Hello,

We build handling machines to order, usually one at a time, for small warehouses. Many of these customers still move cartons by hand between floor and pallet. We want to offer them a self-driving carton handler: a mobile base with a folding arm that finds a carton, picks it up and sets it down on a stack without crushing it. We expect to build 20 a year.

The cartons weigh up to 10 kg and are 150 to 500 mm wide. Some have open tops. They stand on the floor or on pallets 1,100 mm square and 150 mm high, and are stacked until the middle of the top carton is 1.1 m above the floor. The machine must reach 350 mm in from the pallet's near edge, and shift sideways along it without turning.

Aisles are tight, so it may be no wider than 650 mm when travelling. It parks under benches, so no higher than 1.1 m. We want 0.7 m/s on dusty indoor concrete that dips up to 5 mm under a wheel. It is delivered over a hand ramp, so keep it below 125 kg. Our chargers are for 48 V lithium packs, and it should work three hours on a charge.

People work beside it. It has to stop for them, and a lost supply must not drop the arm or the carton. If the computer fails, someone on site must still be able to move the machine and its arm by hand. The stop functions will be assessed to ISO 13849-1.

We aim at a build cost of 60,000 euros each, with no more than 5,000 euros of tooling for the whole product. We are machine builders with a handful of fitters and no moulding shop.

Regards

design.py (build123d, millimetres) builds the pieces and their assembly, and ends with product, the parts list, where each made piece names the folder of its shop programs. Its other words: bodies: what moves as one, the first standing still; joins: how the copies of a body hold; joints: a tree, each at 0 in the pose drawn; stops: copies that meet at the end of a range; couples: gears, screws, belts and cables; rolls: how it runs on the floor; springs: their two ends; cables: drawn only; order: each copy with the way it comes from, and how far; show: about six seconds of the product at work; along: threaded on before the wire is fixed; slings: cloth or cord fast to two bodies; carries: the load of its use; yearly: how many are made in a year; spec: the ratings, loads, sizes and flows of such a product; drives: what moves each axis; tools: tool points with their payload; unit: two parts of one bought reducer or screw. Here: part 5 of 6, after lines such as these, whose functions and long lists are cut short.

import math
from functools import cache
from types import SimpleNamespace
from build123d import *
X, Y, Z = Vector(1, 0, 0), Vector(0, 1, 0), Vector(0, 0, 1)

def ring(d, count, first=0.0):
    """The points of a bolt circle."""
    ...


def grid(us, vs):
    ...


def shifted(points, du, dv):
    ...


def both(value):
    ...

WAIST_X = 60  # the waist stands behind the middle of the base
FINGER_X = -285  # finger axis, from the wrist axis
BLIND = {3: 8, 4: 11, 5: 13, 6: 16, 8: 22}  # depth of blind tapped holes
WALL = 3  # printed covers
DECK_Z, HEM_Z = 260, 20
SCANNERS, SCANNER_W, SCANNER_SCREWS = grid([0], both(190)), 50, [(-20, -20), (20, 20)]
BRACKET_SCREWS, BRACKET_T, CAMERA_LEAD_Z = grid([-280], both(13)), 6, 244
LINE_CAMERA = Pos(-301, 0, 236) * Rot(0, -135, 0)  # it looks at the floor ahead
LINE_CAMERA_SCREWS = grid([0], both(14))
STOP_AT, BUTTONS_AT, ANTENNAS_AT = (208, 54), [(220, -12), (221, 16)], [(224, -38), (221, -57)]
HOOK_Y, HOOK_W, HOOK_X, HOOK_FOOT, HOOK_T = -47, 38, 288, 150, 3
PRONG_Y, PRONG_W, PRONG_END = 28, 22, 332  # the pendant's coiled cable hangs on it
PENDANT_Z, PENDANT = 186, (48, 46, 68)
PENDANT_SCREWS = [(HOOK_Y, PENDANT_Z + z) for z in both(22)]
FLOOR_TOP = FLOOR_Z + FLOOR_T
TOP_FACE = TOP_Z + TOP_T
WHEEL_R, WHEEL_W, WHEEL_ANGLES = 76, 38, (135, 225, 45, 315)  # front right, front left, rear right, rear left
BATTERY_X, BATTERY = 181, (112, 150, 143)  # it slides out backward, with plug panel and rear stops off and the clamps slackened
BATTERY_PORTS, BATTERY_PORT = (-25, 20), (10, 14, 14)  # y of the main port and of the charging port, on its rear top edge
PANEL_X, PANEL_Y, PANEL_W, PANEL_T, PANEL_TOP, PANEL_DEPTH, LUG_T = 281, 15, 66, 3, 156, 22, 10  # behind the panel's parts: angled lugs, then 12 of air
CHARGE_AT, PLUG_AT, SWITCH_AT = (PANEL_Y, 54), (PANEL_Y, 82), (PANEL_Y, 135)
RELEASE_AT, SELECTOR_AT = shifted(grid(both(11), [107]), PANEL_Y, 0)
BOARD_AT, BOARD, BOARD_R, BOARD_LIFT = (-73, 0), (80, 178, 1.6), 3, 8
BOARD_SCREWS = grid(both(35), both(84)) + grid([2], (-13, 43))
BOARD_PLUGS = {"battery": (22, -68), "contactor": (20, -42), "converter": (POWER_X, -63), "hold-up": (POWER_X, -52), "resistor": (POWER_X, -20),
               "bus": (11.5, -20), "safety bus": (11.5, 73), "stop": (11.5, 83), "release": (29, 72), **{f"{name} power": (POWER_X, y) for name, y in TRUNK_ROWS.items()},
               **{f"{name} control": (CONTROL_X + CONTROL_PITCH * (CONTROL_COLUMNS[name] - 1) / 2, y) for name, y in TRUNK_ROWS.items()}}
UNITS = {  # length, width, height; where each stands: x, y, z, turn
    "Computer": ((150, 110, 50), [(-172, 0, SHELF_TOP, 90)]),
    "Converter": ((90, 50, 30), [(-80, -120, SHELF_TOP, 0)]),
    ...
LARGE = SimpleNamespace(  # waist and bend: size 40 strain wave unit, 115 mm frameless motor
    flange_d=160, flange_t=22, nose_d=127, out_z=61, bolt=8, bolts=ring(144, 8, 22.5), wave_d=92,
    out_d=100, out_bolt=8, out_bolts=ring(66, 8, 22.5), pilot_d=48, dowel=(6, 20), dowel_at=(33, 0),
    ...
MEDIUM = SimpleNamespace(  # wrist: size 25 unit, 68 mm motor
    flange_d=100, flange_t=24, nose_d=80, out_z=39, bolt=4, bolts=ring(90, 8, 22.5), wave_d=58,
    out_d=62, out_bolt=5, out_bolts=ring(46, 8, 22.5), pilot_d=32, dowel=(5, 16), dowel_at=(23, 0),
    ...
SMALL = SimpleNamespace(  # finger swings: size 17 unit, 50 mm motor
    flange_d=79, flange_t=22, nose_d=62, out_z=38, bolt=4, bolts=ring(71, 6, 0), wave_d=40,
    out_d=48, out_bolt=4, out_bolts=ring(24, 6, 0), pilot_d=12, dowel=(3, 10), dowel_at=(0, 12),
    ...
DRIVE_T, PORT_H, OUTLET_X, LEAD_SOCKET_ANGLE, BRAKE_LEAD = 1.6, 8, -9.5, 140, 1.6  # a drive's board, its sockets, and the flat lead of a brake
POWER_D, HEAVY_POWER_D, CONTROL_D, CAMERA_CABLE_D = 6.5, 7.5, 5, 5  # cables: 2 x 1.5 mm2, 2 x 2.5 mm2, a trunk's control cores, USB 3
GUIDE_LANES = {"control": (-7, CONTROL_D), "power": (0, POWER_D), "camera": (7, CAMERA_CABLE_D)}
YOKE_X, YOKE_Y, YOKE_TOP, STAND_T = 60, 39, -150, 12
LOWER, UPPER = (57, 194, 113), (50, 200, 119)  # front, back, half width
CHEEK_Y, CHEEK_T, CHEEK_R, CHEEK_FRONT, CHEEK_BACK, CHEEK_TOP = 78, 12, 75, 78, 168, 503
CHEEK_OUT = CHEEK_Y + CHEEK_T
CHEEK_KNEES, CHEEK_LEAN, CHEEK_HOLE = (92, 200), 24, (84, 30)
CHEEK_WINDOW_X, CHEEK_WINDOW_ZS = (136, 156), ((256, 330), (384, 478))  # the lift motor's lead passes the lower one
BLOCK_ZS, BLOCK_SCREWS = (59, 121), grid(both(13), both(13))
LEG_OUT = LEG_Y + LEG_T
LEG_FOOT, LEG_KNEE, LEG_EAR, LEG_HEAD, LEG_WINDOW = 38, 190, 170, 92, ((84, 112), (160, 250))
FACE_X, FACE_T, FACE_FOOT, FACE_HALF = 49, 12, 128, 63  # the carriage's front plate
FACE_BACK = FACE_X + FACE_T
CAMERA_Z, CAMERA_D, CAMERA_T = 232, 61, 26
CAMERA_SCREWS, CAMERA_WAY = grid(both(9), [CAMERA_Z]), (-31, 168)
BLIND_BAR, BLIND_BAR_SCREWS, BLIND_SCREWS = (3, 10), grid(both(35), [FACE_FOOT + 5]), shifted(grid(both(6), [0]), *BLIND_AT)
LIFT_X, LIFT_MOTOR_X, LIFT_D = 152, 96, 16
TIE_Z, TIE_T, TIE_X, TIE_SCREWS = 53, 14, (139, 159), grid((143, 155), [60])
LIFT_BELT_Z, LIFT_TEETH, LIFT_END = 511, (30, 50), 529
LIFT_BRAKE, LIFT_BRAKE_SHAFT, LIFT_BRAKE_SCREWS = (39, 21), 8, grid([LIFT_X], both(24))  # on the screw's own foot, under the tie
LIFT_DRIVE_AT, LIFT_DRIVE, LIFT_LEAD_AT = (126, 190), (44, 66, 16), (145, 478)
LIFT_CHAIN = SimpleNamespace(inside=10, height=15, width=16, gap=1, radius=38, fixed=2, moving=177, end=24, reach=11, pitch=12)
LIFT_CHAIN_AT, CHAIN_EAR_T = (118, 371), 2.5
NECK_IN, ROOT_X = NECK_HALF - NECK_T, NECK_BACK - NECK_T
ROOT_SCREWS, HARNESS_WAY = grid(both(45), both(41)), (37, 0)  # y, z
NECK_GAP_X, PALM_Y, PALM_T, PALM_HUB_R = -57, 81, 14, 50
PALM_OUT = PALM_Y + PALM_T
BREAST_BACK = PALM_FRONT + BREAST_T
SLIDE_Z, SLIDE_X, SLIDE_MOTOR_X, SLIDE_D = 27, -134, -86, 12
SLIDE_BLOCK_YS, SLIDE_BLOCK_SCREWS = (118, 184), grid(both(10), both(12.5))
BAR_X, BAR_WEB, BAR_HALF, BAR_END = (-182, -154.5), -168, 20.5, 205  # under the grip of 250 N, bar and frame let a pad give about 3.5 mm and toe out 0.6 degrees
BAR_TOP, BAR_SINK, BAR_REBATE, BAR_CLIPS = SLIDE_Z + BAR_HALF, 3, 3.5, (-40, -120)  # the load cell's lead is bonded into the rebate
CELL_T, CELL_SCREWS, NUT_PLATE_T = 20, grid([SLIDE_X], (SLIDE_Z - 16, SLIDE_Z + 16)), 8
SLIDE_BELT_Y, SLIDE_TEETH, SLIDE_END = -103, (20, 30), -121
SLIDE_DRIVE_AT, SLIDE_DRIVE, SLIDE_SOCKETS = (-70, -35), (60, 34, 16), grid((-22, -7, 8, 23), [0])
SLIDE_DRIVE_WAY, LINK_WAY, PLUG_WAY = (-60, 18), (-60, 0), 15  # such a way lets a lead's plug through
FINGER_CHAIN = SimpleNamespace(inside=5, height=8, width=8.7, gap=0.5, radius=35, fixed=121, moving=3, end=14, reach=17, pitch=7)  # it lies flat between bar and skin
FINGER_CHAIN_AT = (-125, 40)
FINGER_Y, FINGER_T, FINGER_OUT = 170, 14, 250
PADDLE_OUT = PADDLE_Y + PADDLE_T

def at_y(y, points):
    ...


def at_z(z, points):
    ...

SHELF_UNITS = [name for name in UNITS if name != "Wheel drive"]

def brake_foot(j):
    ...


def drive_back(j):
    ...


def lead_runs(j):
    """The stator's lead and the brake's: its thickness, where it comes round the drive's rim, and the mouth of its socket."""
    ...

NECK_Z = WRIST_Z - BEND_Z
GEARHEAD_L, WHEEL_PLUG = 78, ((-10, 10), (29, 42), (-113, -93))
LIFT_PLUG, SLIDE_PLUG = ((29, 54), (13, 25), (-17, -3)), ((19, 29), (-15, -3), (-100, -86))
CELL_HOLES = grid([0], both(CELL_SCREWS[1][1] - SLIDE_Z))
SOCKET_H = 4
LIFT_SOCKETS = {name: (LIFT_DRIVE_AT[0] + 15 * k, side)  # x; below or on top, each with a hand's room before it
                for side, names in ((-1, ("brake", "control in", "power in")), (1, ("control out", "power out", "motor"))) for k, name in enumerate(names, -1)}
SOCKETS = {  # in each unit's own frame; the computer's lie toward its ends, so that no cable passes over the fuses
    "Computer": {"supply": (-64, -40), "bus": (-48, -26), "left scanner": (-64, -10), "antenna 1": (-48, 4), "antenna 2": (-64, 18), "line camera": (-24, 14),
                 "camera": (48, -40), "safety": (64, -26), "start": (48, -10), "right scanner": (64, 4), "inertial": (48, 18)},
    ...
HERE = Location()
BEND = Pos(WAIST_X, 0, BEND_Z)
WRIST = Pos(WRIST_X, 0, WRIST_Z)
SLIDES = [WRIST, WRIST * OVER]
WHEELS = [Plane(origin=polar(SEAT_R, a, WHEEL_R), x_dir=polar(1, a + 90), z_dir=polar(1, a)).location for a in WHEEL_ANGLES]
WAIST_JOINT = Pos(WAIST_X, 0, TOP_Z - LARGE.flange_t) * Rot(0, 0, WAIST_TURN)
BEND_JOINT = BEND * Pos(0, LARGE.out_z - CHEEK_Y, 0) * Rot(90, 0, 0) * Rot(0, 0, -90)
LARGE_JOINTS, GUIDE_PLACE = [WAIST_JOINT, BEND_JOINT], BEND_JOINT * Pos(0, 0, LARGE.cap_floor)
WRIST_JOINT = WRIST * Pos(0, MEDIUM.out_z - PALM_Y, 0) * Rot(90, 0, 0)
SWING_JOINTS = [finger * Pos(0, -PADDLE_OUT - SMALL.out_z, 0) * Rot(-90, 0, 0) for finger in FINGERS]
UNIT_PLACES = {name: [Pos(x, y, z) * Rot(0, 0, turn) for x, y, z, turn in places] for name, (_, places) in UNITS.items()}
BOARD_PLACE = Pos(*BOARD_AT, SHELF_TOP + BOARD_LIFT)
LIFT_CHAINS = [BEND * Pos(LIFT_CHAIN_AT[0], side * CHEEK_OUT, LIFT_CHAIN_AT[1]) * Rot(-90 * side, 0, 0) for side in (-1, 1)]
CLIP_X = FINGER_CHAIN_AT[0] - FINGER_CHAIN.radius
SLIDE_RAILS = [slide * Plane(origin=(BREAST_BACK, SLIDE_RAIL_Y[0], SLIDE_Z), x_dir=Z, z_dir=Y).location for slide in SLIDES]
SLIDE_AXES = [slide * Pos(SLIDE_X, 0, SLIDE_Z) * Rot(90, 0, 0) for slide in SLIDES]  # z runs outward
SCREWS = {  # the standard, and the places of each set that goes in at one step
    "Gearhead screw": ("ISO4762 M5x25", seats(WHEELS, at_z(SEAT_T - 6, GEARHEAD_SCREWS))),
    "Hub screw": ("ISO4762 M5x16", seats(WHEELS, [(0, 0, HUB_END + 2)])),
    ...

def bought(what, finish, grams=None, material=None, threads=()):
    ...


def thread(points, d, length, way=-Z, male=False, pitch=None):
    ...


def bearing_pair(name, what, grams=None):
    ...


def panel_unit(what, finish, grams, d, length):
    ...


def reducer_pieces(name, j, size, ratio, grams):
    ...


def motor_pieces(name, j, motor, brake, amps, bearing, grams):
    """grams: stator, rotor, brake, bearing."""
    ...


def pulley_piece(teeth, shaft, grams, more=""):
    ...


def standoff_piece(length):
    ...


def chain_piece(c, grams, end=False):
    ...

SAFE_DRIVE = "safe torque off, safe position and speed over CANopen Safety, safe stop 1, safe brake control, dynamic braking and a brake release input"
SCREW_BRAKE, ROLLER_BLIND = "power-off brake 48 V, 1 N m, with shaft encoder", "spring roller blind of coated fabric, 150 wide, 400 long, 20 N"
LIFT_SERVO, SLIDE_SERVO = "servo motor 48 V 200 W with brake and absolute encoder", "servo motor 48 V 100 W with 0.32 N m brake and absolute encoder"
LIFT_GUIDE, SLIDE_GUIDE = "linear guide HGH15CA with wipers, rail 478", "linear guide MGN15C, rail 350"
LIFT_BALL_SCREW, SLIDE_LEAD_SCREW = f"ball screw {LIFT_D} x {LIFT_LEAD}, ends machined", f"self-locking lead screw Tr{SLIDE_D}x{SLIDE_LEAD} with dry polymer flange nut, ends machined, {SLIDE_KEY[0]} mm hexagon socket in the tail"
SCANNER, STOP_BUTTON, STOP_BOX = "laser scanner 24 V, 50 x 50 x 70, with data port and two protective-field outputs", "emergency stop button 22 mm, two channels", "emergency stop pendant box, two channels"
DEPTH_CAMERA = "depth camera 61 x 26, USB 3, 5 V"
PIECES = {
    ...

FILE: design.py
    "Scanner": bought(SCANNER, "black plastic", 120, threads=thread(at_z(0, SCANNER_SCREWS), 3, 6, Z)),
    "Scanner cap": bought(SCANNER, "#f08a24 plastic", 10),
    "Line camera": bought("board camera 36 x 36 with lens, USB 5 V", "black plastic", 25, threads=thread(at_z(0, LINE_CAMERA_SCREWS), 3, 6, Z)),
    "Stop button": panel_unit(STOP_BUTTON, "yellow plastic", 40, 22, 14),
    "Stop button head": bought(STOP_BUTTON, "#c0281e plastic", 10),
    "Reset button": panel_unit("lit push button 12 mm, 24 V", "blue plastic", 8, 12, 12),
    "Start button": panel_unit("lit push button 12 mm, 24 V", "green plastic", 8, 12, 12),
    "Antenna": panel_unit("rod antenna 2.4 GHz on SMA bulkhead socket", "white plastic", 15, 6, 11),
    "Pendant": bought(STOP_BOX, "#ece9dc plastic", 90, threads=thread([(0, 0, z - PENDANT_Z) for _, z in PENDANT_SCREWS], 4, 9, X)),
    "Pendant head": bought(STOP_BOX, "#c0281e plastic", 8),
    **motor_pieces("Large", LARGE, "3.5 N m, 550 W", 5, 30, "ball bearing 6808-2RS 40 x 52 x 7", (1100, 380, 480, 33)),
    **motor_pieces("Wrist", MEDIUM, "1.1 N m, 200 W", 1.5, 15, "BEARING 6805", (400, 90, 230, None)),
    **motor_pieces("Swing", SMALL, "0.3 N m, 50 W", 0.4, 8, "BEARING 6802", (140, 40, 110, None)),
    **reducer_pieces("Waist", LARGE, 40, 100, 5000), **reducer_pieces("Bend", LARGE, 40, 160, 5000),
    **reducer_pieces("Wrist", MEDIUM, 25, 120, 1300), **reducer_pieces("Swing", SMALL, 17, 100, 650),
    **bearing_pair("Bend bearing", "ball bearing 6808-2RS 40 x 52 x 7", 33), **bearing_pair("Trunnion bearing", "ball bearing 6807-2RS 35 x 47 x 7", 29),
    **bearing_pair("Lift bearing", "double-row angular-contact ball bearing 3001 12 x 28 x 12", 30), **bearing_pair("Tail bearing", "BEARING 6000"),
    **bearing_pair("Slide bearing", "double-row angular-contact ball bearing 30/8 8 x 22 x 11", 20), **bearing_pair("Slide tail bearing", "BEARING 626"),
    "Lift brake": bought(SCREW_BRAKE, "blackened steel", 130), "Lift brake disc": bought(SCREW_BRAKE, "steel", 25),
    "Lift key": bought("parallel key DIN 6885 3 x 3 x 14", "steel", 1, "steel"),
    "Blind case": bought(ROLLER_BLIND, "black paint", 190, threads=[hole for side in (-1, 1) for hole in thread(at_y(side * CHEEK_Y, BLIND_SCREWS), 3, BLIND[3] + 2, -side * Y)]),
    "Blind band": bought(ROLLER_BLIND, "black rubber", 5, "fabric"), "Blind bar": bought(ROLLER_BLIND, "blackened steel", 29, "steel"),
    "Left lift chain": chain_piece(LIFT_CHAIN, 45), "Right lift chain": chain_piece(LIFT_CHAIN, 45), "Finger chain": chain_piece(FINGER_CHAIN, 15),
    "Left chain end": chain_piece(LIFT_CHAIN, 4, True), "Right chain end": chain_piece(LIFT_CHAIN, 4, True), "Finger chain end": chain_piece(FINGER_CHAIN, 1, True),
    "Chain spacer": standoff_piece(CHEEK_OUT - LEG_OUT), "Cover spacer": standoff_piece(LOWER[2] - WALL - CHEEK_OUT),
    "Cable clip": bought("self-adhesive cable clip 4.5", "white plastic", 1, "PA6"),
    "Lift rail": bought(LIFT_GUIDE, "steel", 690), "Lift block": bought(LIFT_GUIDE, "steel", 180, threads=thread(at_y(CHEEK_Y - LEG_OUT, BLOCK_SCREWS), 4, 5, -Y)),
    "Slide rail": bought(SLIDE_GUIDE, "steel", 370),
    "Slide block": bought(SLIDE_GUIDE, "steel", 59, threads=thread(at_y(BAR_WEB - BREAST_BACK, [p[::-1] for p in SLIDE_BLOCK_SCREWS]), 3, 4, -Y)),
    "Lift screw": bought(LIFT_BALL_SCREW, "steel", 660, threads=thread([(0, 0, LIFT_BELT_Z)], 12, 9, male=True, pitch=1)), "Lift nut": bought(LIFT_BALL_SCREW, "steel", 190),
    "Slide screw": bought(SLIDE_LEAD_SCREW, "steel", 235, threads=thread([(0, 0, -SLIDE_BELT_Y)], 8, 9, male=True, pitch=1)), "Slide nut": bought(SLIDE_LEAD_SCREW, "#e8dfa0 plastic", 24),
    "Lift locknut": bought("self-locking shaft nut M12x1", "blackened steel", 10, "steel", thread([(0, 0, 0)], 12, 7, Z, pitch=1)),
    "Slide locknut": bought("self-locking shaft nut M8x1", "blackened steel", 5, "steel", thread([(0, 0, 0)], 8, 7, Z, pitch=1)),

    "Lift motor": bought(LIFT_SERVO, "black paint", 1250, threads=thread(at_z(0, ring(70, 4, 45)), 4, 10)), "Lift motor shaft": bought(LIFT_SERVO, "steel", 100),
    "Slide motor": bought(SLIDE_SERVO, "black paint", 625, threads=thread(at_z(0, ring(46, 2, 45)), 4, 10)), "Slide motor shaft": bought(SLIDE_SERVO, "steel", 35),
    "Lift motor pulley": pulley_piece(LIFT_TEETH[0], 14, 20, " with keyway"), "Lift screw pulley": pulley_piece(LIFT_TEETH[1], 10, 55, " with keyway"),
    "Slide motor pulley": pulley_piece(SLIDE_TEETH[0], 8, 10), "Slide screw pulley": pulley_piece(SLIDE_TEETH[1], 6, 21),
    "Lift belt": bought("toothed belt HTD 234-3M-9", "black rubber", 6, "rubber"), "Slide belt": bought("toothed belt HTD 171-3M-9", "black rubber", 4, "rubber"),
    "Lift buffer": bought("urethane buffer 12 x 18 with M4 stud", "black rubber", 4, threads=thread([(0, 0, 0)], 4, 8, male=True)),
    "Stop pad": bought("self-adhesive urethane pad 26 x 11 x 3", "black rubber", 1, "rubber"),
    "Slide buffer": bought("urethane ring buffer 14 x 24 x 18", "black rubber", 6, "rubber"),
    "Lift drive": bought(f"servo drive 48 V 20 A with {SAFE_DRIVE}", "black paint", 90),
    "Slide drive": bought(f"servo drive 48 V 10 A with {SAFE_DRIVE}", "black paint", 60),
    "Load cell": bought("through-hole load cell 500 N", "aluminium", 45, threads=thread(at_z(0, CELL_HOLES), 4, CELL_T, Z)),
    "Carton camera": bought(DEPTH_CAMERA, "aluminium", 90, threads=thread(at_z(0, grid([0], both(CAMERA_SCREWS[1][0]))), 3, 6, Z)),
    "Camera window": bought(DEPTH_CAMERA, "black plastic", 8),
    "Neck tie": bought(f"hexagon spacer M5 x {2 * NECK_IN}", "aluminium", 24, "aluminium", thread([(0, 0, 0)], 5, 2 * NECK_IN, Z)),
}


def copies(k, *names):
    """The k-th copy of each of these pieces, counted from 0."""
    return [f"{name}-{k + 1}" for name in names]


def first(*names):
    return copies(0, *names)


def several(name, count, start=0):
    return [f"{name}-{n + 1}" for n in range(start, start + count)]


def screw_set(k, *names):
    """The copies in the k-th set of each of these screws."""
    return [copy for name in names for copy in several(name, len(SCREWS[name][1][k]), sum(len(places) for places in SCREWS[name][1][:k]))]


def all_screws(*names):
    return [copy for name in names for k in range(len(SCREWS[name][1])) for copy in screw_set(k, name)]


def point(frame, *xyz):
    return (frame * Pos(*xyz)).position


def way(frame, direction=Z):
    return Vector([round(v, 6) for v in point(frame, *direction) - frame.position])


def put(names, direction=Z, travel=30):
    return {"put": names if isinstance(names, list) else [names], "from": list(direction), "travel": travel}


def driven_in(name, k=0):
    standard, sets = SCREWS[name]
    return put(screw_set(k, name), way(sets[k][0]), max(float(standard.split("x")[1]) + 2, 40 * (name == "Set screw")))


def belted(belt_copy):
    # slipped over its pulleys with the motor slid inward; the motor is then drawn back and screwed tight
    return {"put": belt_copy, "in_place": "wound"}


def group(name, *steps):
    return {"group": name, "steps": list(steps)}


# Each rotary joint: its sizes, its place, the names and copy numbers of its motor and its reducer, its cap, ratio, and the bodies that it lies between.
ROTARY = {
    "waist": (LARGE, WAIST_JOINT, ("Large", 0), ("Waist", 0), "Waist cap-1", 100, "base", "turret"),
    "bend": (LARGE, BEND_JOINT, ("Large", 1), ("Bend", 0), "Bend cap-1", 160, "turret", "column"),
    "wrist": (MEDIUM, WRIST_JOINT, ("Wrist", 0), ("Wrist", 0), "Wrist cap-1", 120, "head", "gripper"),
    "left swing": (SMALL, SWING_JOINTS[0], ("Swing", 0), ("Swing", 0), None, 100, "left finger", "left paddle"),
    "right swing": (SMALL, SWING_JOINTS[1], ("Swing", 1), ("Swing", 1), None, 100, "right finger", "right paddle")}


def rotary_joint(name):
    """The copies of one joint by what they turn with, its joins, and the steps that build it on the bench, up to the drive. It comes apart from behind, with a puller."""
    j, frame, (motor, k), (gear, n), cap, ratio, on, _ = ROTARY[name]
    housing = f"{motor} housing-{k + 1}" if j.sleeve else f"Finger boss-{k + 1}"
    stator_, rotor_, shaft, inner, outer, brake, disc, ring_, drive, pin, core, slow_ring, rear_seal, front_seal = copies(k, *(f"{motor} {part}" for part in (
        "stator", "rotor", "shaft", "bearing inner", "bearing outer", "brake", "brake disc", "motor encoder", "drive", "dowel", "sleeve" if j.sleeve else "rod", "output encoder", "rear seal", "front seal")))
    front_inner, front_outer = copies(k + sum(other[0] is j for other in ROTARY.values()), f"{motor} bearing inner", f"{motor} bearing outer")
    case, output, wave = copies(n, f"{gear} reducer", f"{gear} output", f"{gear} wave generator")
    front = way(frame)
    still = [housing, stator_, outer, brake, drive, case, rear_seal, *screw_set(k, f"{motor} brake screw", f"{motor} drive screw", f"{motor} flange screw"), *([cap, *screw_set(k, f"{motor} cap screw")] if cap else [])]
    slow, fast = [output, pin, core, slow_ring, front_outer, front_seal], [shaft, rotor_, inner, front_inner, disc, ring_, wave]
    joins = [[stator_, housing, "glue"], [rotor_, shaft, "glue"], [front_outer, output, "glue"], [outer, housing, "press"], [rear_seal, case, "press"], [slow_ring, core, "press"],
             [core, output, "glue" if j.sleeve else "press"], [inner, shaft, "press" if j.sleeve else "glue"],
             *([piece, shaft, "press"] for piece in (front_inner, wave, ring_)), *([piece, output, "press"] for piece in (pin, front_seal))]
    rear_bearing = put([inner, outer], -front, 65)
    steps = [put([case, output]), put(pin, front), put(front_seal, -front, 45), *([] if j.sleeve else [put(core, -front, 50)]),
             group(f"{name} rotor", put(shaft), put(wave, front), put([front_inner, front_outer], front)), put(f"@{name} rotor", -front, 120),
             put(rear_seal, -front, 90), put(rotor_, -front, 75), group(f"{name} housing", put(housing), *([] if j.sleeve else [rear_bearing]), put(stator_, front, 85)), put(f"@{name} housing", -front, 110),
             *([rear_bearing] if j.sleeve else []), put([brake, disc], -front, 60), driven_in(f"{motor} brake screw", k),
             put(ring_, -front, 45), *([put(core, front, 145)] if j.sleeve else []), put(slow_ring, -front, 45), put(drive, -front, 55), driven_in(f"{motor} drive screw", k), *([] if cap else [driven_in("Swing flange screw", k)])]
    return SimpleNamespace(
        still=still, slow=slow, fast=fast, joins=joins, bench=group(f"{name} joint", *steps), motor=[stator_, rotor_],
        hinge={"name": f"{name} rotor", "type": "hinge", "on": on, "moves": f"{name} rotor", "at": list(frame.position), "axis": list(front)},
        couple={"follows": f"{name} rotor", "drive": name, "ratio": -ratio * round(front.dot(Z if name == "waist" else -Y if name == "bend" else Y)), "between": [wave, output], "unit": True})


JOINTS = {name: rotary_joint(name) for name in ROTARY}
HANDS, CORNERS = ("left", "right"), ("front right wheel", "front left wheel", "rear right wheel", "rear left wheel")

BODIES = {
    "base": first("Floor plate"),
    "rocker": [*first("Rocker", "Rocker block"), *several("Rocker bush", 2), *screw_set(1, "Pivot screw"), *all_screws("Spring screw"),
               *(copy for k in (0, 1) for copy in copies(k, "Wheel seat", "Wheel bearing outer", "Wheel motor") + screw_set(k, "Gearhead screw", "Seat screw"))],
    **{name: copies(k, "Omni wheel", "Wheel hub", "Wheel motor shaft", "Wheel bearing inner", "Hub washer") + screw_set(k, "Hub screw", "Wheel screw") for k, name in enumerate(CORNERS)},
    "turret": [*JOINTS["waist"].slow, *JOINTS["bend"].still, *several("Stand dowel", 2), *all_screws("Yoke screw", "Stand screw", "Flange screw", "Guide screw"),
               *first("Turntable", "Yoke block", "Left stand", "Right stand", "Front pedestal cover", "Rear pedestal cover", "Bend bearing inner", "Cable guide")],
    "column": [*JOINTS["bend"].slow, *several("Rib", 2), *several("Lift rail", 2), *several("Lift buffer", 4), *screw_set(0, "Retainer screw", "Drive screw"),
               *(copy for k in (0, 1) for copy in copies(k, "Tie dowel", "Bridge dowel", "Cover spacer") + screw_set(k, "Lift chain screw")),
               *first("Left cheek", "Right cheek", "Tie", "Bridge", "Bend bearing outer", "Lift bearing outer", "Tail bearing outer", "Lift retainer", "Lift motor", "Lift belt",
                      "Belt hood", "Lift drive", "Lift brake", "Left chain end", "Right chain end", "Left heel cover", "Right heel cover", "Heel liner", "Lower cover", "Blind case", "Blind band"),
               *all_screws("Bend output screw", "Lift rail screw", "Tie screw", "Bridge screw", "Lift motor screw", "Hood screw", "Lift brake screw", "Liner screw", "Heel screw", "Side screw", "Back screw", "Blind screw")],
    "lift screw": first("Lift screw", "Lift bearing inner", "Tail bearing inner", "Lift locknut", "Lift key", "Lift screw pulley", "Lift brake disc") + screw_set(1, "Set screw"),
    "lift motor": first("Lift motor shaft", "Lift motor pulley") + screw_set(0, "Set screw"),
    "head": [*JOINTS["wrist"].still, *several("Leg", 2), *several("Lift block", 4), *several("Block shim", 2), *several("Neck dowel", 2), *several("Neck tie", 2),
             *several("Chain spacer", 4), *screw_set(2, "Lift chain screw"), *screw_set(3, "Lift chain screw"),
             *first("Carriage plate", "Nut seat", "Lift nut", "Carton camera", "Camera window", "Upper cover", "Head cap", "Neck root", "Left neck side", "Right neck side",
                    "Neck cover", "Trunnion bearing inner", "Left lift chain", "Right lift chain", "Blind bar"),
             *all_screws("Lift block screw", "Carriage screw", "Nut seat screw", "Lift nut screw", "Camera screw", "Face screw", "Upper cover screw", "Neck root screw", "Neck side screw", "Neck cover screw", "Blind bar screw")],
    "gripper": [*JOINTS["wrist"].slow, *first("Drive cheek", "Bearing cheek", "Breast plate", "Trunnion bearing outer"),
                *all_screws("Wrist output screw", "Slide motor screw", "Slide rail screw", "Stop screw", "Tail screw", "Breast screw", "Skin screw", "Rim screw", "Guard screw"),
                *(copy for k in (0, 1) for copy in screw_set(k + 1, "Retainer screw", "Drive screw") + screw_set(k, "Finger chain screw") + copies(
                    k, "Skin plate", "Rim shell", "Slide rail", "Slide stop", "Stop pad", "Slide buffer", "Slide bearing outer", "Slide retainer", "Slide motor", "Slide belt", "Slide drive", "Belt guard",
                    "Tail plate", "Slide tail bearing outer", "Finger chain"))],
    **{f"{name} rotor": joint.fast for name, joint in JOINTS.items()}}
for k, hand in enumerate(HANDS):
    BODIES[f"{hand} finger"] = [*JOINTS[f"{hand} swing"].still, *several("Slide block", 2, 2 * k), *copies(k, "Slide bar", "Slide nut", "Load cell", "Nut plate", "Finger plate", "Finger cover"),
                                *copies(k, "Finger chain end"), *screw_set(2 + k, "Finger chain screw"), *several("Cable clip", 2, 2 * k), *several("Finger dowel", 2, 2 * k),
                                *screw_set(k, "Bar screw", "Slide nut screw", "Load cell screw", "Nut plate screw", "Boss screw", "Finger screw", "Finger cover screw")]
    BODIES[f"{hand} paddle"] = [*JOINTS[f"{hand} swing"].slow, f"{hand.title()} paddle-1", *copies(k, "Pad backing", "Pad"), *screw_set(k, "Paddle screw", "Pad screw")]
    BODIES[f"{hand} slide screw"] = copies(k, "Slide screw", "Slide bearing inner", "Slide tail bearing inner", "Slide locknut", "Slide screw pulley") + screw_set(4 + k, "Set screw")
    BODIES[f"{hand} slide motor"] = copies(k, "Slide motor shaft", "Slide motor pulley") + screw_set(2 + k, "Set screw")

# The outer rings of the wheels' bearings and of the joints' front bearings slide in wet with a removable retaining compound, and so set without end load.
# The joints' sleeves, which carry only an encoder ring, and the inner rings of the swings' rear bearings, which carry only the rotor, go in with the same compound.
# The inner ring on the tail of the lift's screw and the slides' is pushed on size on size, so that the screw can grow with heat.
JOINS = [
    *(join for joint in JOINTS.values() for join in joint.joins),
    *([bush, "Rocker block-1", "press"] for bush in several("Rocker bush", 2)),
    *([*copies(k, *pair), how] for k in range(4) for *pair, how in (("Wheel bearing outer", "Wheel seat", "glue"), ("Wheel bearing inner", "Wheel hub", "press"))),
    *([*first(*pair), "press"] for pair in (("Bend bearing outer", "Right cheek"), ("Bend bearing inner", "Bend cap"), ("Trunnion bearing outer", "Bearing cheek"),
                                           ("Trunnion bearing inner", "Wrist cap"), ("Tail bearing outer", "Tie"))),
    [*first("Lift key", "Lift screw"), "press"],
    *([*copies(k, *pair), "press"] for k in (0, 1) for pair in (("Slide tail bearing outer", "Tail plate"), ("Slide tail bearing inner", "Slide screw"))),
    [*first("Tail bearing inner", "Lift screw"), "press"],
    *([pin, f"{hand.title()} cheek-1", "press"] for k, hand in enumerate(HANDS) for pin in copies(k, "Tie dowel", "Bridge dowel")),
    *([copy, f"Slide bar-{k // 2 + 1}", how] for name, how in (("Cable clip", "glue"), ("Finger dowel", "press")) for k, copy in enumerate(several(name, 4))),
    *([*first("Blind band", end), "glue"] for end in ("Blind case", "Blind bar")),  # the band comes bonded to its roller and its bar
    *([*first(*pair), "glue"] for pair in (("Front left skirt", "Front right skirt"), ("Head cap", "Upper cover"), ("Slide buffer", "Drive cheek"))),
    ["Slide buffer-2", "Bearing cheek-1", "glue"],
    *([pin, f"{holder}-1", "press"] for name, holder in (("Stand dowel", "Yoke block"), ("Neck dowel", "Neck root")) for pin in several(name, 2)),
    *([*copies(k, *pair), "glue"] for k in (0, 1) for pair in (("Pad", "Pad backing"), ("Stop pad", "Slide stop"), ("Clamp pad", "Battery clamp")))]


def joint(name, kind, on, moves, at, axis, span=None, **more):
    return {"name": name, "type": kind, "on": on, "moves": moves, "at": list(at), "axis": list(axis), **({"range": span} if span else {}), **more}


def drive(name, by, rated, peak, speed):
    return {"joint": name, "by": by, "rated": rated, "peak": peak, "speed": speed, "brake": True}


def wheel_unit(k):
    """The bearing is pressed onto the hub on the bench; the hub then slides onto the keyed shaft, up to its collar."""
    out = way(WHEELS[k])
    return group(CORNERS[k], put(copies(k, "Wheel seat")), put(copies(k, "Wheel motor", "Wheel motor shaft"), -out, 45), driven_in("Gearhead screw", k),
                 group(f"{CORNERS[k]} hub", put(copies(k, "Wheel hub")), put(copies(k, "Wheel bearing inner", "Wheel bearing outer"), -out)), put(f"@{CORNERS[k]} hub", out, 40),
                 put(copies(k, "Hub washer"), out), driven_in("Hub screw", k), put(copies(k, "Omni wheel"), out), driven_in("Wheel screw", k))


def lift_chain(k):
    out, hand = way(LIFT_CHAINS[k]), HANDS[k].title()
    return [put(several("Chain spacer", 2, 2 * k), out, 10), put(copies(k, "Cover spacer"), out, 10), put(first(f"{hand} lift chain"), out), put(first(f"{hand} chain end"), out),
            driven_in("Lift chain screw", k), driven_in("Lift chain screw", 2 + k)]


def slide_cheek(k):
    out, cheek = way(SLIDE_AXES[k]), ("Drive cheek-1", "Bearing cheek-1")[k]
    return group(f"{HANDS[k]} cheek of the gripper", put(cheek), put(copies(k, "Slide bearing inner", "Slide bearing outer"), out), put(copies(k, "Slide retainer"), out),
                 driven_in("Retainer screw", k + 1), put(copies(k, "Slide buffer"), -out), put(copies(k, "Slide motor", "Slide motor shaft"), -out, 35), driven_in("Slide motor screw", k),
                 put(copies(k, "Slide drive"), out), driven_in("Drive screw", k + 1), *([put(first("Trunnion bearing inner", "Trunnion bearing outer"), -out)] if k else []))


def slide_guide(k):
    return [put(copies(k, "Slide rail"), X), driven_in("Slide rail screw", k), put(several("Slide block", 2, 2 * k), way(SLIDE_RAILS[k]), 130),
            group(f"{HANDS[k]} stop", put(copies(k, "Slide stop")), put(copies(k, "Stop pad"), -way(SLIDE_RAILS[k]))), put(f"@{HANDS[k]} stop", X), driven_in("Stop screw", k),
            group(f"{HANDS[k]} bar", put(copies(k, "Slide bar")), put(several("Finger dowel", 2, 2 * k), way(SLIDE_AXES[k]))), put(f"@{HANDS[k]} bar", X), driven_in("Bar screw", k)]


def slide_drive(k):
    out, up, name = way(SLIDE_AXES[k]), way(SLIDES[k]), f"{HANDS[k]} lead screw"
    return [group(name, put(copies(k, "Slide screw", "Slide nut")), put(copies(k, "Load cell"), -out, 35), driven_in("Slide nut screw", k), put(copies(k, "Nut plate"), -out), driven_in("Load cell screw", k)),
            put(f"@{name}", -out, 345), driven_in("Nut plate screw", k), put(copies(k, "Slide locknut"), out),
            group(f"{HANDS[k]} tail", put(copies(k, "Tail plate")), put(copies(k, "Slide tail bearing inner", "Slide tail bearing outer"), out)), put(f"@{HANDS[k]} tail", -out), driven_in("Tail screw", k),
            put(copies(k, "Slide motor pulley"), out), driven_in("Set screw", 2 + k), put(copies(k, "Slide screw pulley"), out), driven_in("Set screw", 4 + k),
            belted(copies(k, "Slide belt")), put(copies(k, "Belt guard"), out), driven_in("Guard screw", k),
            put(copies(k, "Finger chain"), up), put(copies(k, "Finger chain end"), up), driven_in("Finger chain screw", k), driven_in("Finger chain screw", 2 + k), put(several("Cable clip", 2, 2 * k), up)]


def finger(k):
    out, hand = way(SLIDE_AXES[k]), HANDS[k]
    return [JOINTS[f"{hand} swing"].bench,
            group(f"{hand} blade", put(f"{hand.title()} paddle-1"), put(copies(k, "Pad backing"), -out), driven_in("Pad screw", k), put(copies(k, "Pad"), -out)),
            group(f"{hand} finger", put(copies(k, "Finger plate")), put(f"@{hand} swing joint", -out, 35), driven_in("Boss screw", k), put(f"@{hand} blade", -out), driven_in("Paddle screw", k)),
            put(f"@{hand} finger", out, 200), driven_in("Finger screw", k), put(copies(k, "Finger cover"), out, 40), driven_in("Finger cover screw", k)]


ORDER = [
    # chassis
    put("Floor plate-1"), put("Pivot block-1"), driven_in("Pivot screw"), *(wheel_unit(k) for k in range(4)),
    group("front axle", put("Rocker block-1"), put("Rocker bush-1", -X), put("Rocker bush-2", X), put("Rocker-1", -Z), driven_in("Pivot screw", 1), driven_in("Spring screw"),
          *(step for k in (0, 1) for step in (put(f"@{CORNERS[k]}", Z, 60), driven_in("Seat screw", k)))),
    put("@front axle", Z, 90), put("Thrust washer-1", Z, 40), put("Rocker pin-1", -X, 100), put("Rocker washer-1", X, 5), driven_in("Rocker pin screw"),
    *(step for k in (2, 3) for step in (put(f"@{CORNERS[k]}", Z, 130), driven_in("Seat screw", k))),
    put(several("Wheel drive", 4)), driven_in("Unit screw"),
    group("plug panel", put("Plug panel-1"), put(first("Charging socket", "Pendant socket", "Main switch", "Release button", "Release selector"), X, 40),
          put([*several("Panel nut", 2), "Socket nut-1", *several("Button nut", 2, 2)], -X, 40), put(several("Panel post", 2), -X), driven_in("Panel screw")),
    put("@plug panel"), driven_in("Panel foot screw"),
    put(several("Battery stop", 4)), put(several("Clamp pillar", 4)), driven_in("Clamp screw"), put("Battery-1", Z, 155),
    *(group(f"clamp {k + 1}", put(copies(k, "Battery clamp")), put(copies(k, "Clamp pad"), -Z)) for k in (0, 1)), put("@clamp 1"), put("@clamp 2"), driven_in("Clamp screw", 1),
    put(several("Post", 6)), driven_in("Post foot screw"),
    # a joint's cap goes on when the joint stands in its place and its cables are plugged
    JOINTS["waist"].bench,
    group("shelf", put("Shelf-1"), put(several("Grommet", 2)), put(first(*SHELF_UNITS)), driven_in("Unit screw", 1), put(several("Board spacer", len(BOARD_SCREWS))), put("Power board-1"), driven_in("Board screw")),
    group("upper frame", put("Top plate-1"), put("@waist joint", -Z, 50), driven_in("Large flange screw"),
          *(put(copies(k, "Scanner", "Scanner cap")) for k in (0, 1)), driven_in("Scanner screw"),
          put(several("Hanger", 4), -Z), driven_in("Hanger head screw"), put("@shelf", -Z, 80), driven_in("Hanger foot screw"),
          put("Waist cap-1", -Z), driven_in("Large cap screw"), put("Waist grommet-1", -Z), put(several("Spring strut", 2), -Z, 110), driven_in("Strut screw")),
    put(several("Rocker spring", 2)), put("@upper frame", Z, 190), driven_in("Post head screw"), put("Service cover-1", -Z), driven_in("Service screw"),
    # pedestal
    put("Turntable-1"), put("Yoke block-1"), driven_in("Yoke screw"), put(several("Stand dowel", 2), -Y), put("Left stand-1", -Y), driven_in("Stand screw"),
    JOINTS["bend"].bench, put("@bend joint", Y, 50), driven_in("Large flange screw", 1), put("Right stand-1", Y, 60), driven_in("Stand screw", 1),
    group("bend cap", put("Bend cap-1"), put("Cable guide-1", -Y), driven_in("Guide screw")), put("@bend cap", Y), driven_in("Large cap screw", 1),
    put("Front pedestal cover-1", -X, 140), put("Rear pedestal cover-1", X, 140), driven_in("Flange screw"),
    # column
    group("tie", put("Tie-1"), put(first("Tail bearing inner", "Tail bearing outer")), put(several("Lift buffer", 2))),
    group("left side", put("Left cheek-1"), put("Lift rail-1", Y), driven_in("Lift rail screw"), put("@tie", Y), put("Tie dowel-1", -Y), put(several("Rib", 2), Y), driven_in("Tie screw")),
    group("right side", put("Right cheek-1"), put("Lift rail-2", -Y), driven_in("Lift rail screw", 1), put(first("Bend bearing inner", "Bend bearing outer"), -Y),
          put("Lift drive-1", Y), driven_in("Drive screw")),
    put("@left side", -Y, 40), driven_in("Bend output screw"), put("@right side", Y, 40), put("Tie dowel-2", Y), driven_in("Tie screw", 1),
    *(group(f"{HANDS[k]} leg", put(copies(k, "Leg")), put(copies(k, "Block shim"), side * Y), put(several("Lift block", 2, 2 * k), side * Y), driven_in("Lift block screw", k)) for k, side in enumerate((-1, 1))),
    group("lift screw", put("Nut seat-1"), put(first("Lift screw", "Lift nut"), -Z, 460), driven_in("Lift nut screw")),
    group("carriage", put("Carriage plate-1"), put(first("Carton camera", "Camera window"), -X), driven_in("Camera screw"), driven_in("Face screw"),
          put(first("Blind case", "Blind band", "Blind bar"), X), driven_in("Blind bar screw"), put("@left leg", X), put("@right leg", X), driven_in("Carriage screw"),
          put("@lift screw", X, 50), driven_in("Nut seat screw"), driven_in("Nut seat screw", 1)),
    put("@carriage", Z, 480), driven_in("Blind screw"), driven_in("Blind screw", 1), put(first("Lift brake", "Lift brake disc"), -Z, 25), driven_in("Lift brake screw"),
    group("bridge", put("Bridge-1"), put(first("Lift bearing inner", "Lift bearing outer")), put("Lift retainer-1"), driven_in("Retainer screw"), put(several("Lift buffer", 2, 2), -Z),
          put(first("Lift motor", "Lift motor shaft"), -Z, 40), driven_in("Lift motor screw")),
    put("@bridge", Z, 150), put("Bridge dowel-1", -Y), put("Bridge dowel-2", Y), driven_in("Bridge screw"), driven_in("Bridge screw", 1), put("Lift locknut-1"), put("Lift key-1", -X, 5),
    put("Lift motor pulley-1"), driven_in("Set screw"), put("Lift screw pulley-1"), driven_in("Set screw", 1), belted(first("Lift belt")), put("Belt hood-1"), driven_in("Hood screw"),
    *lift_chain(0), *lift_chain(1),
    put("Heel liner-1", X, 120), driven_in("Liner screw"), driven_in("Liner screw", 1), put("Left heel cover-1", -Y, 120), put("Right heel cover-1", Y, 120), put("Lower cover-1", Z, 425),
    driven_in("Heel screw"), driven_in("Heel screw", 1), driven_in("Side screw"), driven_in("Side screw", 1), driven_in("Back screw"),
    group("upper cover", put("Upper cover-1"), put("Head cap-1")), put("@upper cover", Z, 410), driven_in("Upper cover screw"),
    # neck and gripper
    put("Neck root-1", -X), driven_in("Neck root screw"), put(several("Neck dowel", 2), -Y), JOINTS["wrist"].bench,
    group("wrist", put("Left neck side-1"), put("@wrist joint", Y), driven_in("Wrist flange screw")),
    put("@wrist", -Y, 170), put(several("Neck tie", 2), Y, 140), driven_in("Neck side screw"), put("Wrist cap-1", Y), driven_in("Wrist cap screw"), put("Right neck side-1", Y), driven_in("Neck side screw", 1),
    put("Neck cover-1", -X, 170), driven_in("Neck cover screw"), driven_in("Neck cover screw", 1),
    slide_cheek(0), put("@left cheek of the gripper", -Y, 110), driven_in("Wrist output screw"), slide_cheek(1), put("@right cheek of the gripper", Y, 195),
    group("slides", put("Breast plate-1"), *slide_guide(0), *slide_guide(1)), put("@slides", -X, 40), driven_in("Breast screw"),
    *slide_drive(0), *slide_drive(1), put("Rim shell-1", -Y, 150), put("Rim shell-2", Y, 150),
    *(step for k in (0, 1) for step in (put(copies(k, "Skin plate"), way(SLIDES[k])), driven_in("Skin screw", k), driven_in("Rim screw", k))),
    *finger(0), *finger(1),
    # skirt and deck
    group("front skirt", put("Front left skirt-1"), put("Front right skirt-1", Y)), put("@front skirt", -X, 300),
    group("rear left", put("Rear left skirt-1"), put([*several("Antenna", 2), "Reset button-1"]), put([*several("Antenna nut", 2), "Button nut-1"], -Z)),
    group("rear right", put("Rear right skirt-1"), put(first("Stop button", "Stop button head"), Z, 50), put("Start button-1"), put(["Panel nut-3", "Button nut-2"], -Z, 40)),
    *({"put": [name], "path": [[30, 0, 0], [0, side * 300, 0]]} for name, side in (("@rear right", 1), ("@rear left", -1))),
    driven_in("Skirt screw"), driven_in("Skirt screw", 1), put("Door-1", -Y), *(driven_in("Seam screw", k) for k in range(6)),
    group("pendant", put("Pendant hook-1"), put(first("Pendant", "Pendant head"), X), driven_in("Pendant screw")), put("@pendant", X, 50), put(all_screws("Hook screw"), Z, 150),
    group("line camera", put("Camera bracket-1"), put("Line camera-1", way(LINE_CAMERA)), driven_in("Line camera screw")),
    group("deck plate", put("Deck plate-1"), put("@line camera", -X, 40), driven_in("Bracket screw"), put(several("Bracket nut", 2), -Z, 8)),
    put(several("Deck spacer", 4)), put("@deck plate", Z, 60), driven_in("Deck plate screw")]

# Supply
#   48 V: battery (40 A fuse, protection board) > main switch > power board. The drives share a budget of 35 A, which the computer keeps by slowing a move.
#     The hold-up module lies on it behind a 10 A fuse (1.5 mm2); it gives 23 J down to 36 V, and holding the arm until its brakes are shut takes 15 J (250 W, 60 ms).
#   54.6 V, 10 A: charging socket > the battery's charging port (own fuse and diode: the socket is dead without a charger). Its pilot contact > safety controller, which then bars the wheels.
#   48 V drive rail: power board > contactor > power board > a fuse for each pair of cores. Left wheels 15 A and right wheels 15 A (1.5 mm2), waist 20 A and bend 20 A (2.5 mm2),
#     lift and wrist 15 A (1.5 mm2), left hand 5 A and right hand 5 A (0.34 mm2; a hand is a slide and its swing), braking resistor 7.5 A (0.75 mm2).
#   48 V control rail, not switched by the contactor: 5 A (0.34 mm2) for the drives' logic, encoders and brakes, and the brake release; 5 A for the converter.
#   24 V, 6 A, from two outputs with their own current limits: converter > computer; converter > safety controller > contactor coil, scanners, reset button.   5 V, 2 A, by USB: computer > carton camera, line camera; inertial sensor.
# Safety: the safety controller has its own cable to the drives' bus. Over it, by CANopen Safety, it reads each drive's position and speed, which the drive checks between two encoder
#   channels, and orders the stops; the computer has no part in this. It stops the robot for either stop button (in series, on two channels), for the protective-field outputs of
#   either scanner, for a limit on pose or speed, for a drive that falls silent, and for the hold-up module's supply-failed contact.
# Stop: the drives ramp down (the base at 0.8 m/s2 at most) while the controller watches the ramp. They hold their axes under torque while the brakes close, 50 ms; only then does the
#   controller open both channels of safe torque off, which it tests by pulses, and the contactor, whose mirror contact it reads. If the supply fails, the brakes are shut at once and
#   the hold-up module feeds the drives until they are; the wheels' brakes then slow the base at 0.18 g. The slides' screws lock themselves, so a carton stays gripped throughout.
# Brake release, wheels: control rail > release button, while it is held > selector > the wheels' core > through a diode in each drive, straight to its brake. It needs neither computer, bus nor controller.
#   Waist, bend, lift or wrist: control rail > the button's second pole > the safety controller's release contact > the selector's second pole > that axis's core, diode and brake. It needs no computer.
#   Near the balance limit the controller opens this contact as soon as the centre of mass moves outward, and closes it only when the button has been let go and is pressed anew. It also reads the second pole, and keeps the torque off while the button is held.
#   The axis is then moved by hand, damped by its shorted motor. The slides and swings have no such core; a hand key turns the slides' screws. Without any supply, 200 N push the base away.
# Heat: the drives and the computer are screwed to bare metal; air comes in under the hem and leaves by the rear slot and round the turntable.
# Each line below is one cable with all its cores, and ends in a keyed plug; the cores, plugs and cable ties are left off
# A trunk's power cable is its drive rail and return. Its control cable has the control rail and its return (0.34 mm2), both channels of safe torque off, the bus and the release core
#   (0.14 mm2); the arm's has the two hands' rails and the wrist's release core as well. No plug of a trunk is larger than 19 x 13, and the waist's bore is 24.
#   Wheel motors (1 mm2), their brakes and encoders: wheel drives, on the two wheel trunks.
#   Waist and bend (2.5 mm2), wrist (1 mm2) and swing (0.34 mm2) stators and their brakes, by flat leads: the round drive in each joint, which reads both encoders itself.
#   Lift motor (1 mm2) and the screw's brake and encoder: lift drive, which stops if the two encoders disagree.   Slide motors (0.5 mm2): slide drives.   Load cells: the swing drives.
#   Waist and bend have a trunk each. Arm trunk: power board > lift drive > right lift chain > wrist drive; then in one cable > right slide drive > left slide drive;
#     each slide drive > its chain > its swing drive.
#   Carton camera: its own USB 3 cable, computer > the bores of waist and bend > left lift chain > camera.
def laid(d, *stretches, radius=0, finish="black rubber"):
    """A cable through the corners of its stretches, each a body, a frame and points in it. The corners are rounded; a point's fourth number is a radius of its own."""
    stations = [(body, point(frame, *p[:3]), p[3] if p[3:] else radius or 3.2 * d) for body, frame, *points in stretches for p in map(tuple, points)]
    ways = [(b[1] - a[1]).normalized() for a, b in zip(stations, stations[1:])]
    through = [(*stations[0][:2], ways[0])]
    for (body, corner, r), before, after in zip(stations[1:], ways, ways[1:]):
        reach = r * math.tan(math.radians(before.get_angle(after)) / 2)
        through += [(body, corner - before * reach, before), (body, corner + after * reach, after)] if reach > 0.2 else [(body, corner, after)]
    through.append((*stations[-1][:2], ways[-1]))
    through = [b for a, b in zip([None] + through, through) if not a or (b[1] - a[1]).length > 0.5]
    return {"d": d, "finish": finish, "through": [[body, [round(v, 2) for v in at], [round(v, 3) for v in along]] for body, at, along in through]}


def in_base(d, *points, **more):
    return laid(d, ("base", HERE, *points), **more)


def socket(unit, name, copy=0):
    return tuple(point(UNIT_PLACES[unit][copy], *SOCKETS[unit][name], UNITS[unit][0][2] + SOCKET_H))


def plug(name):
    return tuple(point(BOARD_PLACE, *BOARD_PLUGS[name], BOARD[2]))


def over(at, z):
    return (at[0], at[1], z)


def arch(d, start, end, z, *between, **more):
    """Up or down from one socket, level at z through the points between, and into another."""
    return in_base(d, start, over(start, z), *(over(p, z) for p in between), over(end, z), end, **more)


def wheel_cables(k):
    body, side, drive_plug = "rocker" if k < 2 else "base", (-1, 1, 1, -1)[k], socket("Wheel drive", "motor", k)
    z, height = sum(WHEEL_PLUG[2]) / 2, WHEEL_PLUG[1][1] - 6
    return laid(8, (body, WHEELS[k], (side * 10, height, z)), ("base", HERE, over(drive_plug, WHEEL_R + height), drive_plug))


def joint_leads(name):
    """From the stator through bulkhead and brake, and from the brake, round the drive's rim to their sockets."""
    j, frame, *_, on, _ = ROTARY[name]
    level = drive_back(j) - PORT_H / 2
    return [laid(d, (on, frame, rim + Z * start, rim + Z * level, mouth + Z * level), finish=finish)
            for (d, rim, mouth), start, finish in zip(lead_runs(j), (j.stator_end, brake_foot(j)), ("orange plastic", "blue plastic"))]


def port(j, k, out=0):
    """A point on the axis of a round drive's k-th trunk socket."""
    return (j.port[0] + out, j.ports[k], drive_back(j) - PORT_H / 2)


def slide_socket(k, *ys):
    """Points on the axis of one of a slide drive's sockets: the finger's, the motor's, the trunk's, the link's."""
    return [(SLIDE_DRIVE_AT[0] + SLIDE_SOCKETS[k][0], -y, SLIDE_DRIVE_AT[1]) for y in ys]


def lift_socket(name):
    x, side = LIFT_SOCKETS[name]
    return (x, TRUNK_Y, LIFT_DRIVE_AT[1] + side * (LIFT_DRIVE[1] / 2 + SOCKET_H))


def through_lift_chain(y, inner_y):
    """At y up the chain's fixed run, over its bend and down its moving run; then in front of the cheek to inner_y."""
    (x, z), c, foot = LIFT_CHAIN_AT, LIFT_CHAIN, U_TURN_Z - 0.45 * (abs(y - inner_y) - 2 * U_TURN_R)
    return [("column", BEND, (x + c.radius, y, z - c.fixed - c.end - 18)),
            ("head", BEND, *((x + dx, y, z + c.radius, c.radius) for dx in (c.radius, -c.radius)), (x - c.radius, y, z - c.moving - c.end - 4), (HARNESS_X, y, foot), (HARNESS_X, inner_y, foot))]


def up_the_waist(d, start, z, way_down, low, at, lane, lane_y, *rest):
    """From a socket level at z to the way down behind the shelf, in at low under the waist and up its bore at a point; then past the right stand into a lane of the bend's cap."""
    bore_at = shifted([at], WAIST_X, 0)[0]
    gate = -GATE_R * math.cos(math.asin(lane / GATE_R))
    return laid(d, ("base", HERE, start, over(start, z), *at_z(z, way_down), over(way_down[-1], low), over(bore_at, low), over(bore_at, WAIST_FOOT)),
                ("turret", BEND, over(at, YOKE_TOP - 10), over(at, gate - GATE_Y), (lane, lane_y, gate + lane_y - GATE_Y)), *rest)


def guide_lane(name):
    """The x and y of a cable in the guide."""
    x, d = GUIDE_LANES[name]
    return x, point(GUIDE_PLACE, 0, 0, d / 2).Y


def bend_trunk(name, d, k, *route):
    mouth = point(BEND_JOINT, *port(LARGE, k))
    return up_the_waist(d, plug(f"bend {name}"), *route, LARGE.ports[k], mouth.Y, ("turret", HERE, mouth))


def arm_trunk(name, d, y, last_corner, *route):
    """Out through the bend's trunnion, and at y in a loose turn round it, which winds up as the column bends."""
    x, lane_y = guide_lane(name)
    end = lift_socket(f"{name} in")
    return up_the_waist(d, plug(f"arm {name}"), *route, x, lane_y, ("turret", BEND, (x, lane_y, -5)),
                        ("column", BEND, (x, y, 10), *at_y(y, TRUNK_TURN), (end[0], TRUNK_Y, last_corner), end))


def wrist_trunk(name, d, k, y, inner_y):
    """From the lift drive through the right chain, up the outside of the leg, and through its notch and the neck."""
    start, z, (hole_y, _) = lift_socket(f"{name} out"), (k - 0.5) * (CONTROL_D + 0.4), HARNESS_WAY
    rise_x = FACE_BACK + 2 + inner_y - hole_y
    return laid(d, ("column", BEND, start, (start[0], y, CHEEK_WINDOW_ZS[0][0] + 24)), *through_lift_chain(y, inner_y),
                ("head", BEND, (rise_x, inner_y, LEG_KNEE - 10), (rise_x, inner_y, NECK_Z + z), (FACE_BACK + 2, hole_y, NECK_Z + z)),
                ("head", WRIST, (ROOT_X - 15, hole_y, z)), ("head", WRIST_JOINT, port(MEDIUM, k, 25), port(MEDIUM, k)))


def slide_cables(k):
    finger_body, slide, c = f"{HANDS[k]} finger", SLIDES[k], FINGER_CHAIN
    (x, y), z, swing_y = FINGER_CHAIN_AT, BAR_TOP + c.gap + c.width / 2, drive_back(SMALL) - PORT_H / 2 - PADDLE_OUT - SMALL.out_z
    cell_x, cell_z = BAR_X[1] - BAR_REBATE / 2, BAR_TOP - BAR_REBATE / 2
    return [
        laid(6, ("gripper", slide, *slide_socket(1, SLIDE_SOCKET_Y, 152), *at_y(-152, [SLIDE_DRIVE_WAY]), *at_y(-PALM_Y - SLIDE_PLUG[2][1], [SLIDE_DRIVE_WAY])), finish="orange plastic"),
        laid(4.5, ("gripper", slide, *slide_socket(0, SLIDE_SOCKET_Y, 135), (x + c.radius, -135, z), *((x + dx, y + c.radius, z, c.radius) for dx in (c.radius, -c.radius))),
             (finger_body, slide, (CLIP_X, y - c.moving - c.end, z), (CLIP_X, -210, z), (CLIP_X - 55, -210, 14), (FINGER_X + 48, swing_y, 0), (FINGER_X + SMALL.port[0], swing_y, 0))),
        laid(3, (finger_body, slide, (SLIDE_X - 16, BAR_END - 10, cell_z - 2), (cell_x, BAR_END - 20, cell_z), (cell_x, 22 - FINGER_Y, cell_z), (cell_x, 2 - FINGER_Y, BAR_TOP + 1.5), (cell_x, -222, BAR_TOP + 1.5),
                 (cell_x - 30, -222, 40), (FINGER_X + OUTLET_X, -222, 0), (FINGER_X + OUTLET_X, swing_y - PORT_H / 2, 0)), finish="grey plastic")]


def coil():
    """The pendant's cable, as it hangs on the hook."""
    side = [(COIL_HALF - 24, COIL_FOOT), (COIL_HALF, COIL_FOOT + 34), (COIL_HALF, COIL_TOP - 34), (COIL_HALF - 24, COIL_TOP)]
    loop = side[2:] + [(-y, z) for y, z in side[::-1]] + side[:2]
    return [(COIL_X + COIL_PITCH * k / len(loop), PRONG_Y + y, z) for k, (y, z) in enumerate(loop * COIL_TURNS)]


PORTS = [(BATTERY_X + (BATTERY[0] - BATTERY_PORT[0]) / 2, y + BATTERY_PORT[1] / 2, FLOOR_TOP + BATTERY[2] + BATTERY_PORT[2] / 2) for y in BATTERY_PORTS]
PORT_Z, LUG_X = PORTS[0][2], PANEL_X - PANEL_DEPTH - LUG_T / 2

BUTTON_FOOT, ANTENNA_FOOT, HARNESS_X, SLIDE_SOCKET_Y = DECK_Z - 20, DECK_Z - 11, 71, PALM_OUT + SLIDE_DRIVE[2] + SOCKET_H
WAIST_FOOT, GATE_Y, GATE_R = 100, 52, 75  # under the waist's grommet; the gap between the right stand's ring and the pedestal cover
TRUNK_Y, TRUNK_TURN, U_TURN_Z, U_TURN_R = CHEEK_OUT + LIFT_CHAIN.gap + LIFT_CHAIN.width / 2, [(-17, 45), (-62, 38), (-62, -6), (-4, -56), (45, -45)], 143, 16
CHAIN_PAIR_D, LIFT_LEAD_Y = 4.5, 70  # the twisted pair of 1.5 mm2 chain cores to the wrist; the lift motor's lead is tied inside the right cheek
SCANNER_LEADS = [[(x + dx, y, TOP_FACE) for dx in both(3)] for x, y in SCANNERS]  # data, protective field
COIL_X, COIL_TOP, COIL_FOOT, COIL_HALF, COIL_TURNS, COIL_PITCH = 298, DECK_Z + HOOK_T + 3, 124, 44, 4, 7
CABLES = [
    # supply
    in_base(8, PORTS[0], (LUG_X, PANEL_Y, PORT_Z), (LUG_X, PANEL_Y, SWITCH_AT[1] + 5.5), finish="red plastic"),
    in_base(8, (LUG_X, PANEL_Y - 7, SWITCH_AT[1]), (LUG_X, -44, SWITCH_AT[1]), (LUG_X - 2, -44, 198), (140, -58, 198), (95, -135, 198), (20, -110, 186), over(plug("battery"), 186), plug("battery"), finish="red plastic"),
    in_base(6, (LUG_X, PANEL_Y + 7, CHARGE_AT[1]), (LUG_X, 58, CHARGE_AT[1]), (LUG_X - 2, 58, PORT_Z), PORTS[1], finish="red plastic"),
    arch(8, plug("contactor"), socket("Contactor", "power"), 200, (-22, -80), finish="red plastic"),
    arch(POWER_D, plug("hold-up"), socket("Hold-up module", "power"), 210, (-50, -5), (-22, 75), finish="red plastic"),
    arch(5, plug("resistor"), socket("Braking resistor", "power"), 213, (-62, -150)),
    arch(5, plug("converter"), socket("Converter", "in"), 182),
    arch(5, socket("Converter", "out"), socket("Computer", "supply"), 200),
    arch(4, socket("Converter", "safety"), socket("Safety relay", "supply"), 213, (-92, 70)),
    # control and stop circuit
    arch(4, socket("Computer", "bus"), plug("bus"), 207, (-146, -92), (-66, -92), finish="grey plastic"),
    arch(4, socket("Computer", "safety"), socket("Safety relay", "computer"), 198, finish="grey plastic"),
    arch(4, socket("Safety relay", "bus"), plug("safety bus"), 178, finish="yellow plastic"),
    arch(4, socket("Safety relay", "stop"), plug("stop"), 172, finish="yellow plastic"),
    arch(4, socket("Safety relay", "contactor"), socket("Contactor", "coil"), 215, (-38, -50), finish="yellow plastic"),
    arch(3, socket("Safety relay", "hold-up"), socket("Hold-up module", "failed"), 202, finish="yellow plastic"),
    arch(4, socket("Safety relay", "stop button"), (*STOP_AT, DECK_Z - 42), 198, (120, 135), (150, 62), finish="yellow plastic"),
    arch(4, SCANNER_LEADS[0][1], socket("Safety relay", "left scanner"), 198, (-45, -100), (-72, 75), finish="yellow plastic"),
    arch(4, SCANNER_LEADS[1][1], socket("Safety relay", "right scanner"), 206, (-40, 160), finish="yellow plastic"),
    in_base(4, (LUG_X, PLUG_AT[0] + 5, PLUG_AT[1]), (LUG_X, 49, PLUG_AT[1]), (LUG_X + 3, 49, 170), (LUG_X - 6, 49, 226), (STOP_AT[0] + 11, STOP_AT[1] - 1, 226), finish="yellow plastic"),
    in_base(3, (LUG_X, PANEL_Y - 7, CHARGE_AT[1]), (LUG_X, -54, CHARGE_AT[1]), *at_z(208, [(LUG_X - 6, -54), (170, -30), (145, 55), (110, 130), socket("Safety relay", "charging")[:2]]),
            socket("Safety relay", "charging"), finish="grey plastic"),
    arch(3, (*BUTTONS_AT[0], BUTTON_FOOT), socket("Safety relay", "reset"), 216, (140, 50), (100, 80), (0, 99), finish="grey plastic"),
    arch(3, (*BUTTONS_AT[1], BUTTON_FOOT), socket("Computer", "start"), 219, (145, 55), (100, 86), (-140, 93), finish="grey plastic"),
    in_base(6, (PANEL_X + 8, *PLUG_AT), (COIL_X + 14, *PLUG_AT), (COIL_X + 10, PRONG_Y + COIL_HALF + 2, PLUG_AT[1] + 6), *coil(),
            (COIL_X + COIL_TURNS * COIL_PITCH, PRONG_Y + COIL_HALF, COIL_TOP), (HOOK_X + 30, HOOK_Y, COIL_TOP), (HOOK_X + 30, HOOK_Y, PENDANT_Z + PENDANT[2] / 2), radius=20),
    # brake release
    in_base(3, (LUG_X, RELEASE_AT[0] + 4, RELEASE_AT[1]), (LUG_X, SELECTOR_AT[0] - 4, SELECTOR_AT[1]), finish="blue plastic"),
    in_base(CONTROL_D, (LUG_X, SELECTOR_AT[0] + 2, SELECTOR_AT[1] + 3), *at_z(196, [(LUG_X, 32), (170, 20), (140, 70), (102, 87), plug("release")[:2]]), plug("release"), finish="blue plastic"),
    in_base(3, (LUG_X, RELEASE_AT[0] - 4, RELEASE_AT[1]), (LUG_X - 10, -34, RELEASE_AT[1]), *at_z(204, [(LUG_X - 10, -34), (175, -20), (149, 58), (116, 146), (0, 150), socket("Safety relay", "release")[:2]]),
            socket("Safety relay", "release"), finish="yellow plastic"),
    # sensors and radio
    arch(4, SCANNER_LEADS[0][0], socket("Computer", "left scanner"), 206, (-120, -140), finish="grey plastic"),
    arch(4, SCANNER_LEADS[1][0], socket("Computer", "right scanner"), 212, (-120, 135), finish="grey plastic"),
    arch(3, socket("Inertial sensor", "bus"), socket("Computer", "inertial"), 200, (-62, 160), (-170, 100), finish="grey plastic"),
    laid(3, ("base", LINE_CAMERA, (0, -18, 4)), ("base", HERE, (-304, -34, 235), *at_z(CAMERA_LEAD_Z, [(-282, -34), (-278, 0), (-230, 0)]),
                                                 over(socket("Computer", "line camera"), CAMERA_LEAD_Z), socket("Computer", "line camera"))),
    arch(3, (*ANTENNAS_AT[0], ANTENNA_FOOT), socket("Computer", "antenna 1"), 238, (110, -72), (-40, -88), (-150, -88)),
    arch(3, (*ANTENNAS_AT[1], ANTENNA_FOOT), socket("Computer", "antenna 2"), 238, (110, -80), (-40, -94), (-160, -94)),
    # wheels
    arch(POWER_D, plug("left wheels power"), socket("Wheel drive", "power in", 1), 192, (-72, -30), (-72, -110)),
    arch(CONTROL_D, plug("left wheels control"), socket("Wheel drive", "control in", 1), 174, (-30, -40), finish="grey plastic"),
    arch(POWER_D, plug("right wheels power"), socket("Wheel drive", "power in"), 177, (-13, 89)),
    arch(CONTROL_D, plug("right wheels control"), socket("Wheel drive", "control in"), 193, (-25, 135), finish="grey plastic"),
    *(arch(d, socket("Wheel drive", f"{name} out", k), socket("Wheel drive", f"{name} in", k + 2), z, finish=finish) for k in (0, 1)
      for name, d, z, finish in (("power", POWER_D, 104 - 12 * k, "black rubber"), ("control", CONTROL_D, 92 + 12 * k, "grey plastic"))),
    *(wheel_cables(k) for k in range(4)),
    # waist, bend and arm
    *(laid(d, ("base", HERE, plug(name), over(plug(name), z), (x, -LARGE.ports[k], z)), ("base", WAIST_JOINT, port(LARGE, k, WAIST_X - x - LARGE.port[0]), port(LARGE, k)))
      for k, (name, d, z, x) in enumerate((("waist power", HEAVY_POWER_D, 186, -16), ("waist control", CONTROL_D, 176, -24)))),
    bend_trunk("power", HEAVY_POWER_D, 0, 186, [(-14, 33)], 74, (-5, -5)),
    bend_trunk("control", CONTROL_D, 1, 176, [(-24, 30)], 50, (5, -5)),
    arm_trunk("power", POWER_D, TRUNK_Y - 3.5, 60, 186, [(-14, 50)], 62, (0, 7)),
    arm_trunk("control", CONTROL_D, TRUNK_Y + 3, 90, 176, [(-24, 46)], 82, (-7, 4)),
    laid(8, ("column", BEND, (LIFT_LEAD_AT[0], LIFT_PLUG[1][1], LIFT_LEAD_AT[1]), *at_y(LIFT_LEAD_Y, [LIFT_LEAD_AT, (LIFT_LEAD_AT[0], 300)]), (LIFT_SOCKETS["motor"][0], TRUNK_Y, 258), lift_socket("motor")),
         finish="orange plastic"),
    laid(4, ("column", BEND, *((x, y, TIE_Z - 15) for x, y in ((LIFT_X - LIFT_BRAKE[0] / 2, 0), (CHEEK_HOLE[0], 0), (CHEEK_HOLE[0], TRUNK_Y))), (LIFT_SOCKETS["brake"][0], TRUNK_Y, 95), lift_socket("brake")),
         finish="blue plastic"),
    wrist_trunk("control", CONTROL_D, 0, TRUNK_Y + 2.4, 57), wrist_trunk("power", CHAIN_PAIR_D, 1, TRUNK_Y - 2.6, 62),
    up_the_waist(CAMERA_CABLE_D, socket("Computer", "camera"), 204, [(-132, 90), (-40, 90), (-16, 62)], 42, (7, 4), *guide_lane("camera"), ("turret", BEND, (*guide_lane("camera"), 0)),
                 ("column", BEND, (0, -70, 0), *at_y(-TRUNK_Y - 3, [(0, 0), *TRUNK_TURN, (128, 60)]), *at_y(-TRUNK_Y, [(128, 108), (LIFT_CHAIN_AT[0] + LIFT_CHAIN.radius, 170)])),
                 *through_lift_chain(-TRUNK_Y, -67), ("head", BEND, (97, -67, 228), (97, -35, 228), (97, -35, CAMERA_WAY[1]), (FACE_X - 13, -34, CAMERA_WAY[1]), (FACE_X - 13, -16, CAMERA_Z - 26))),
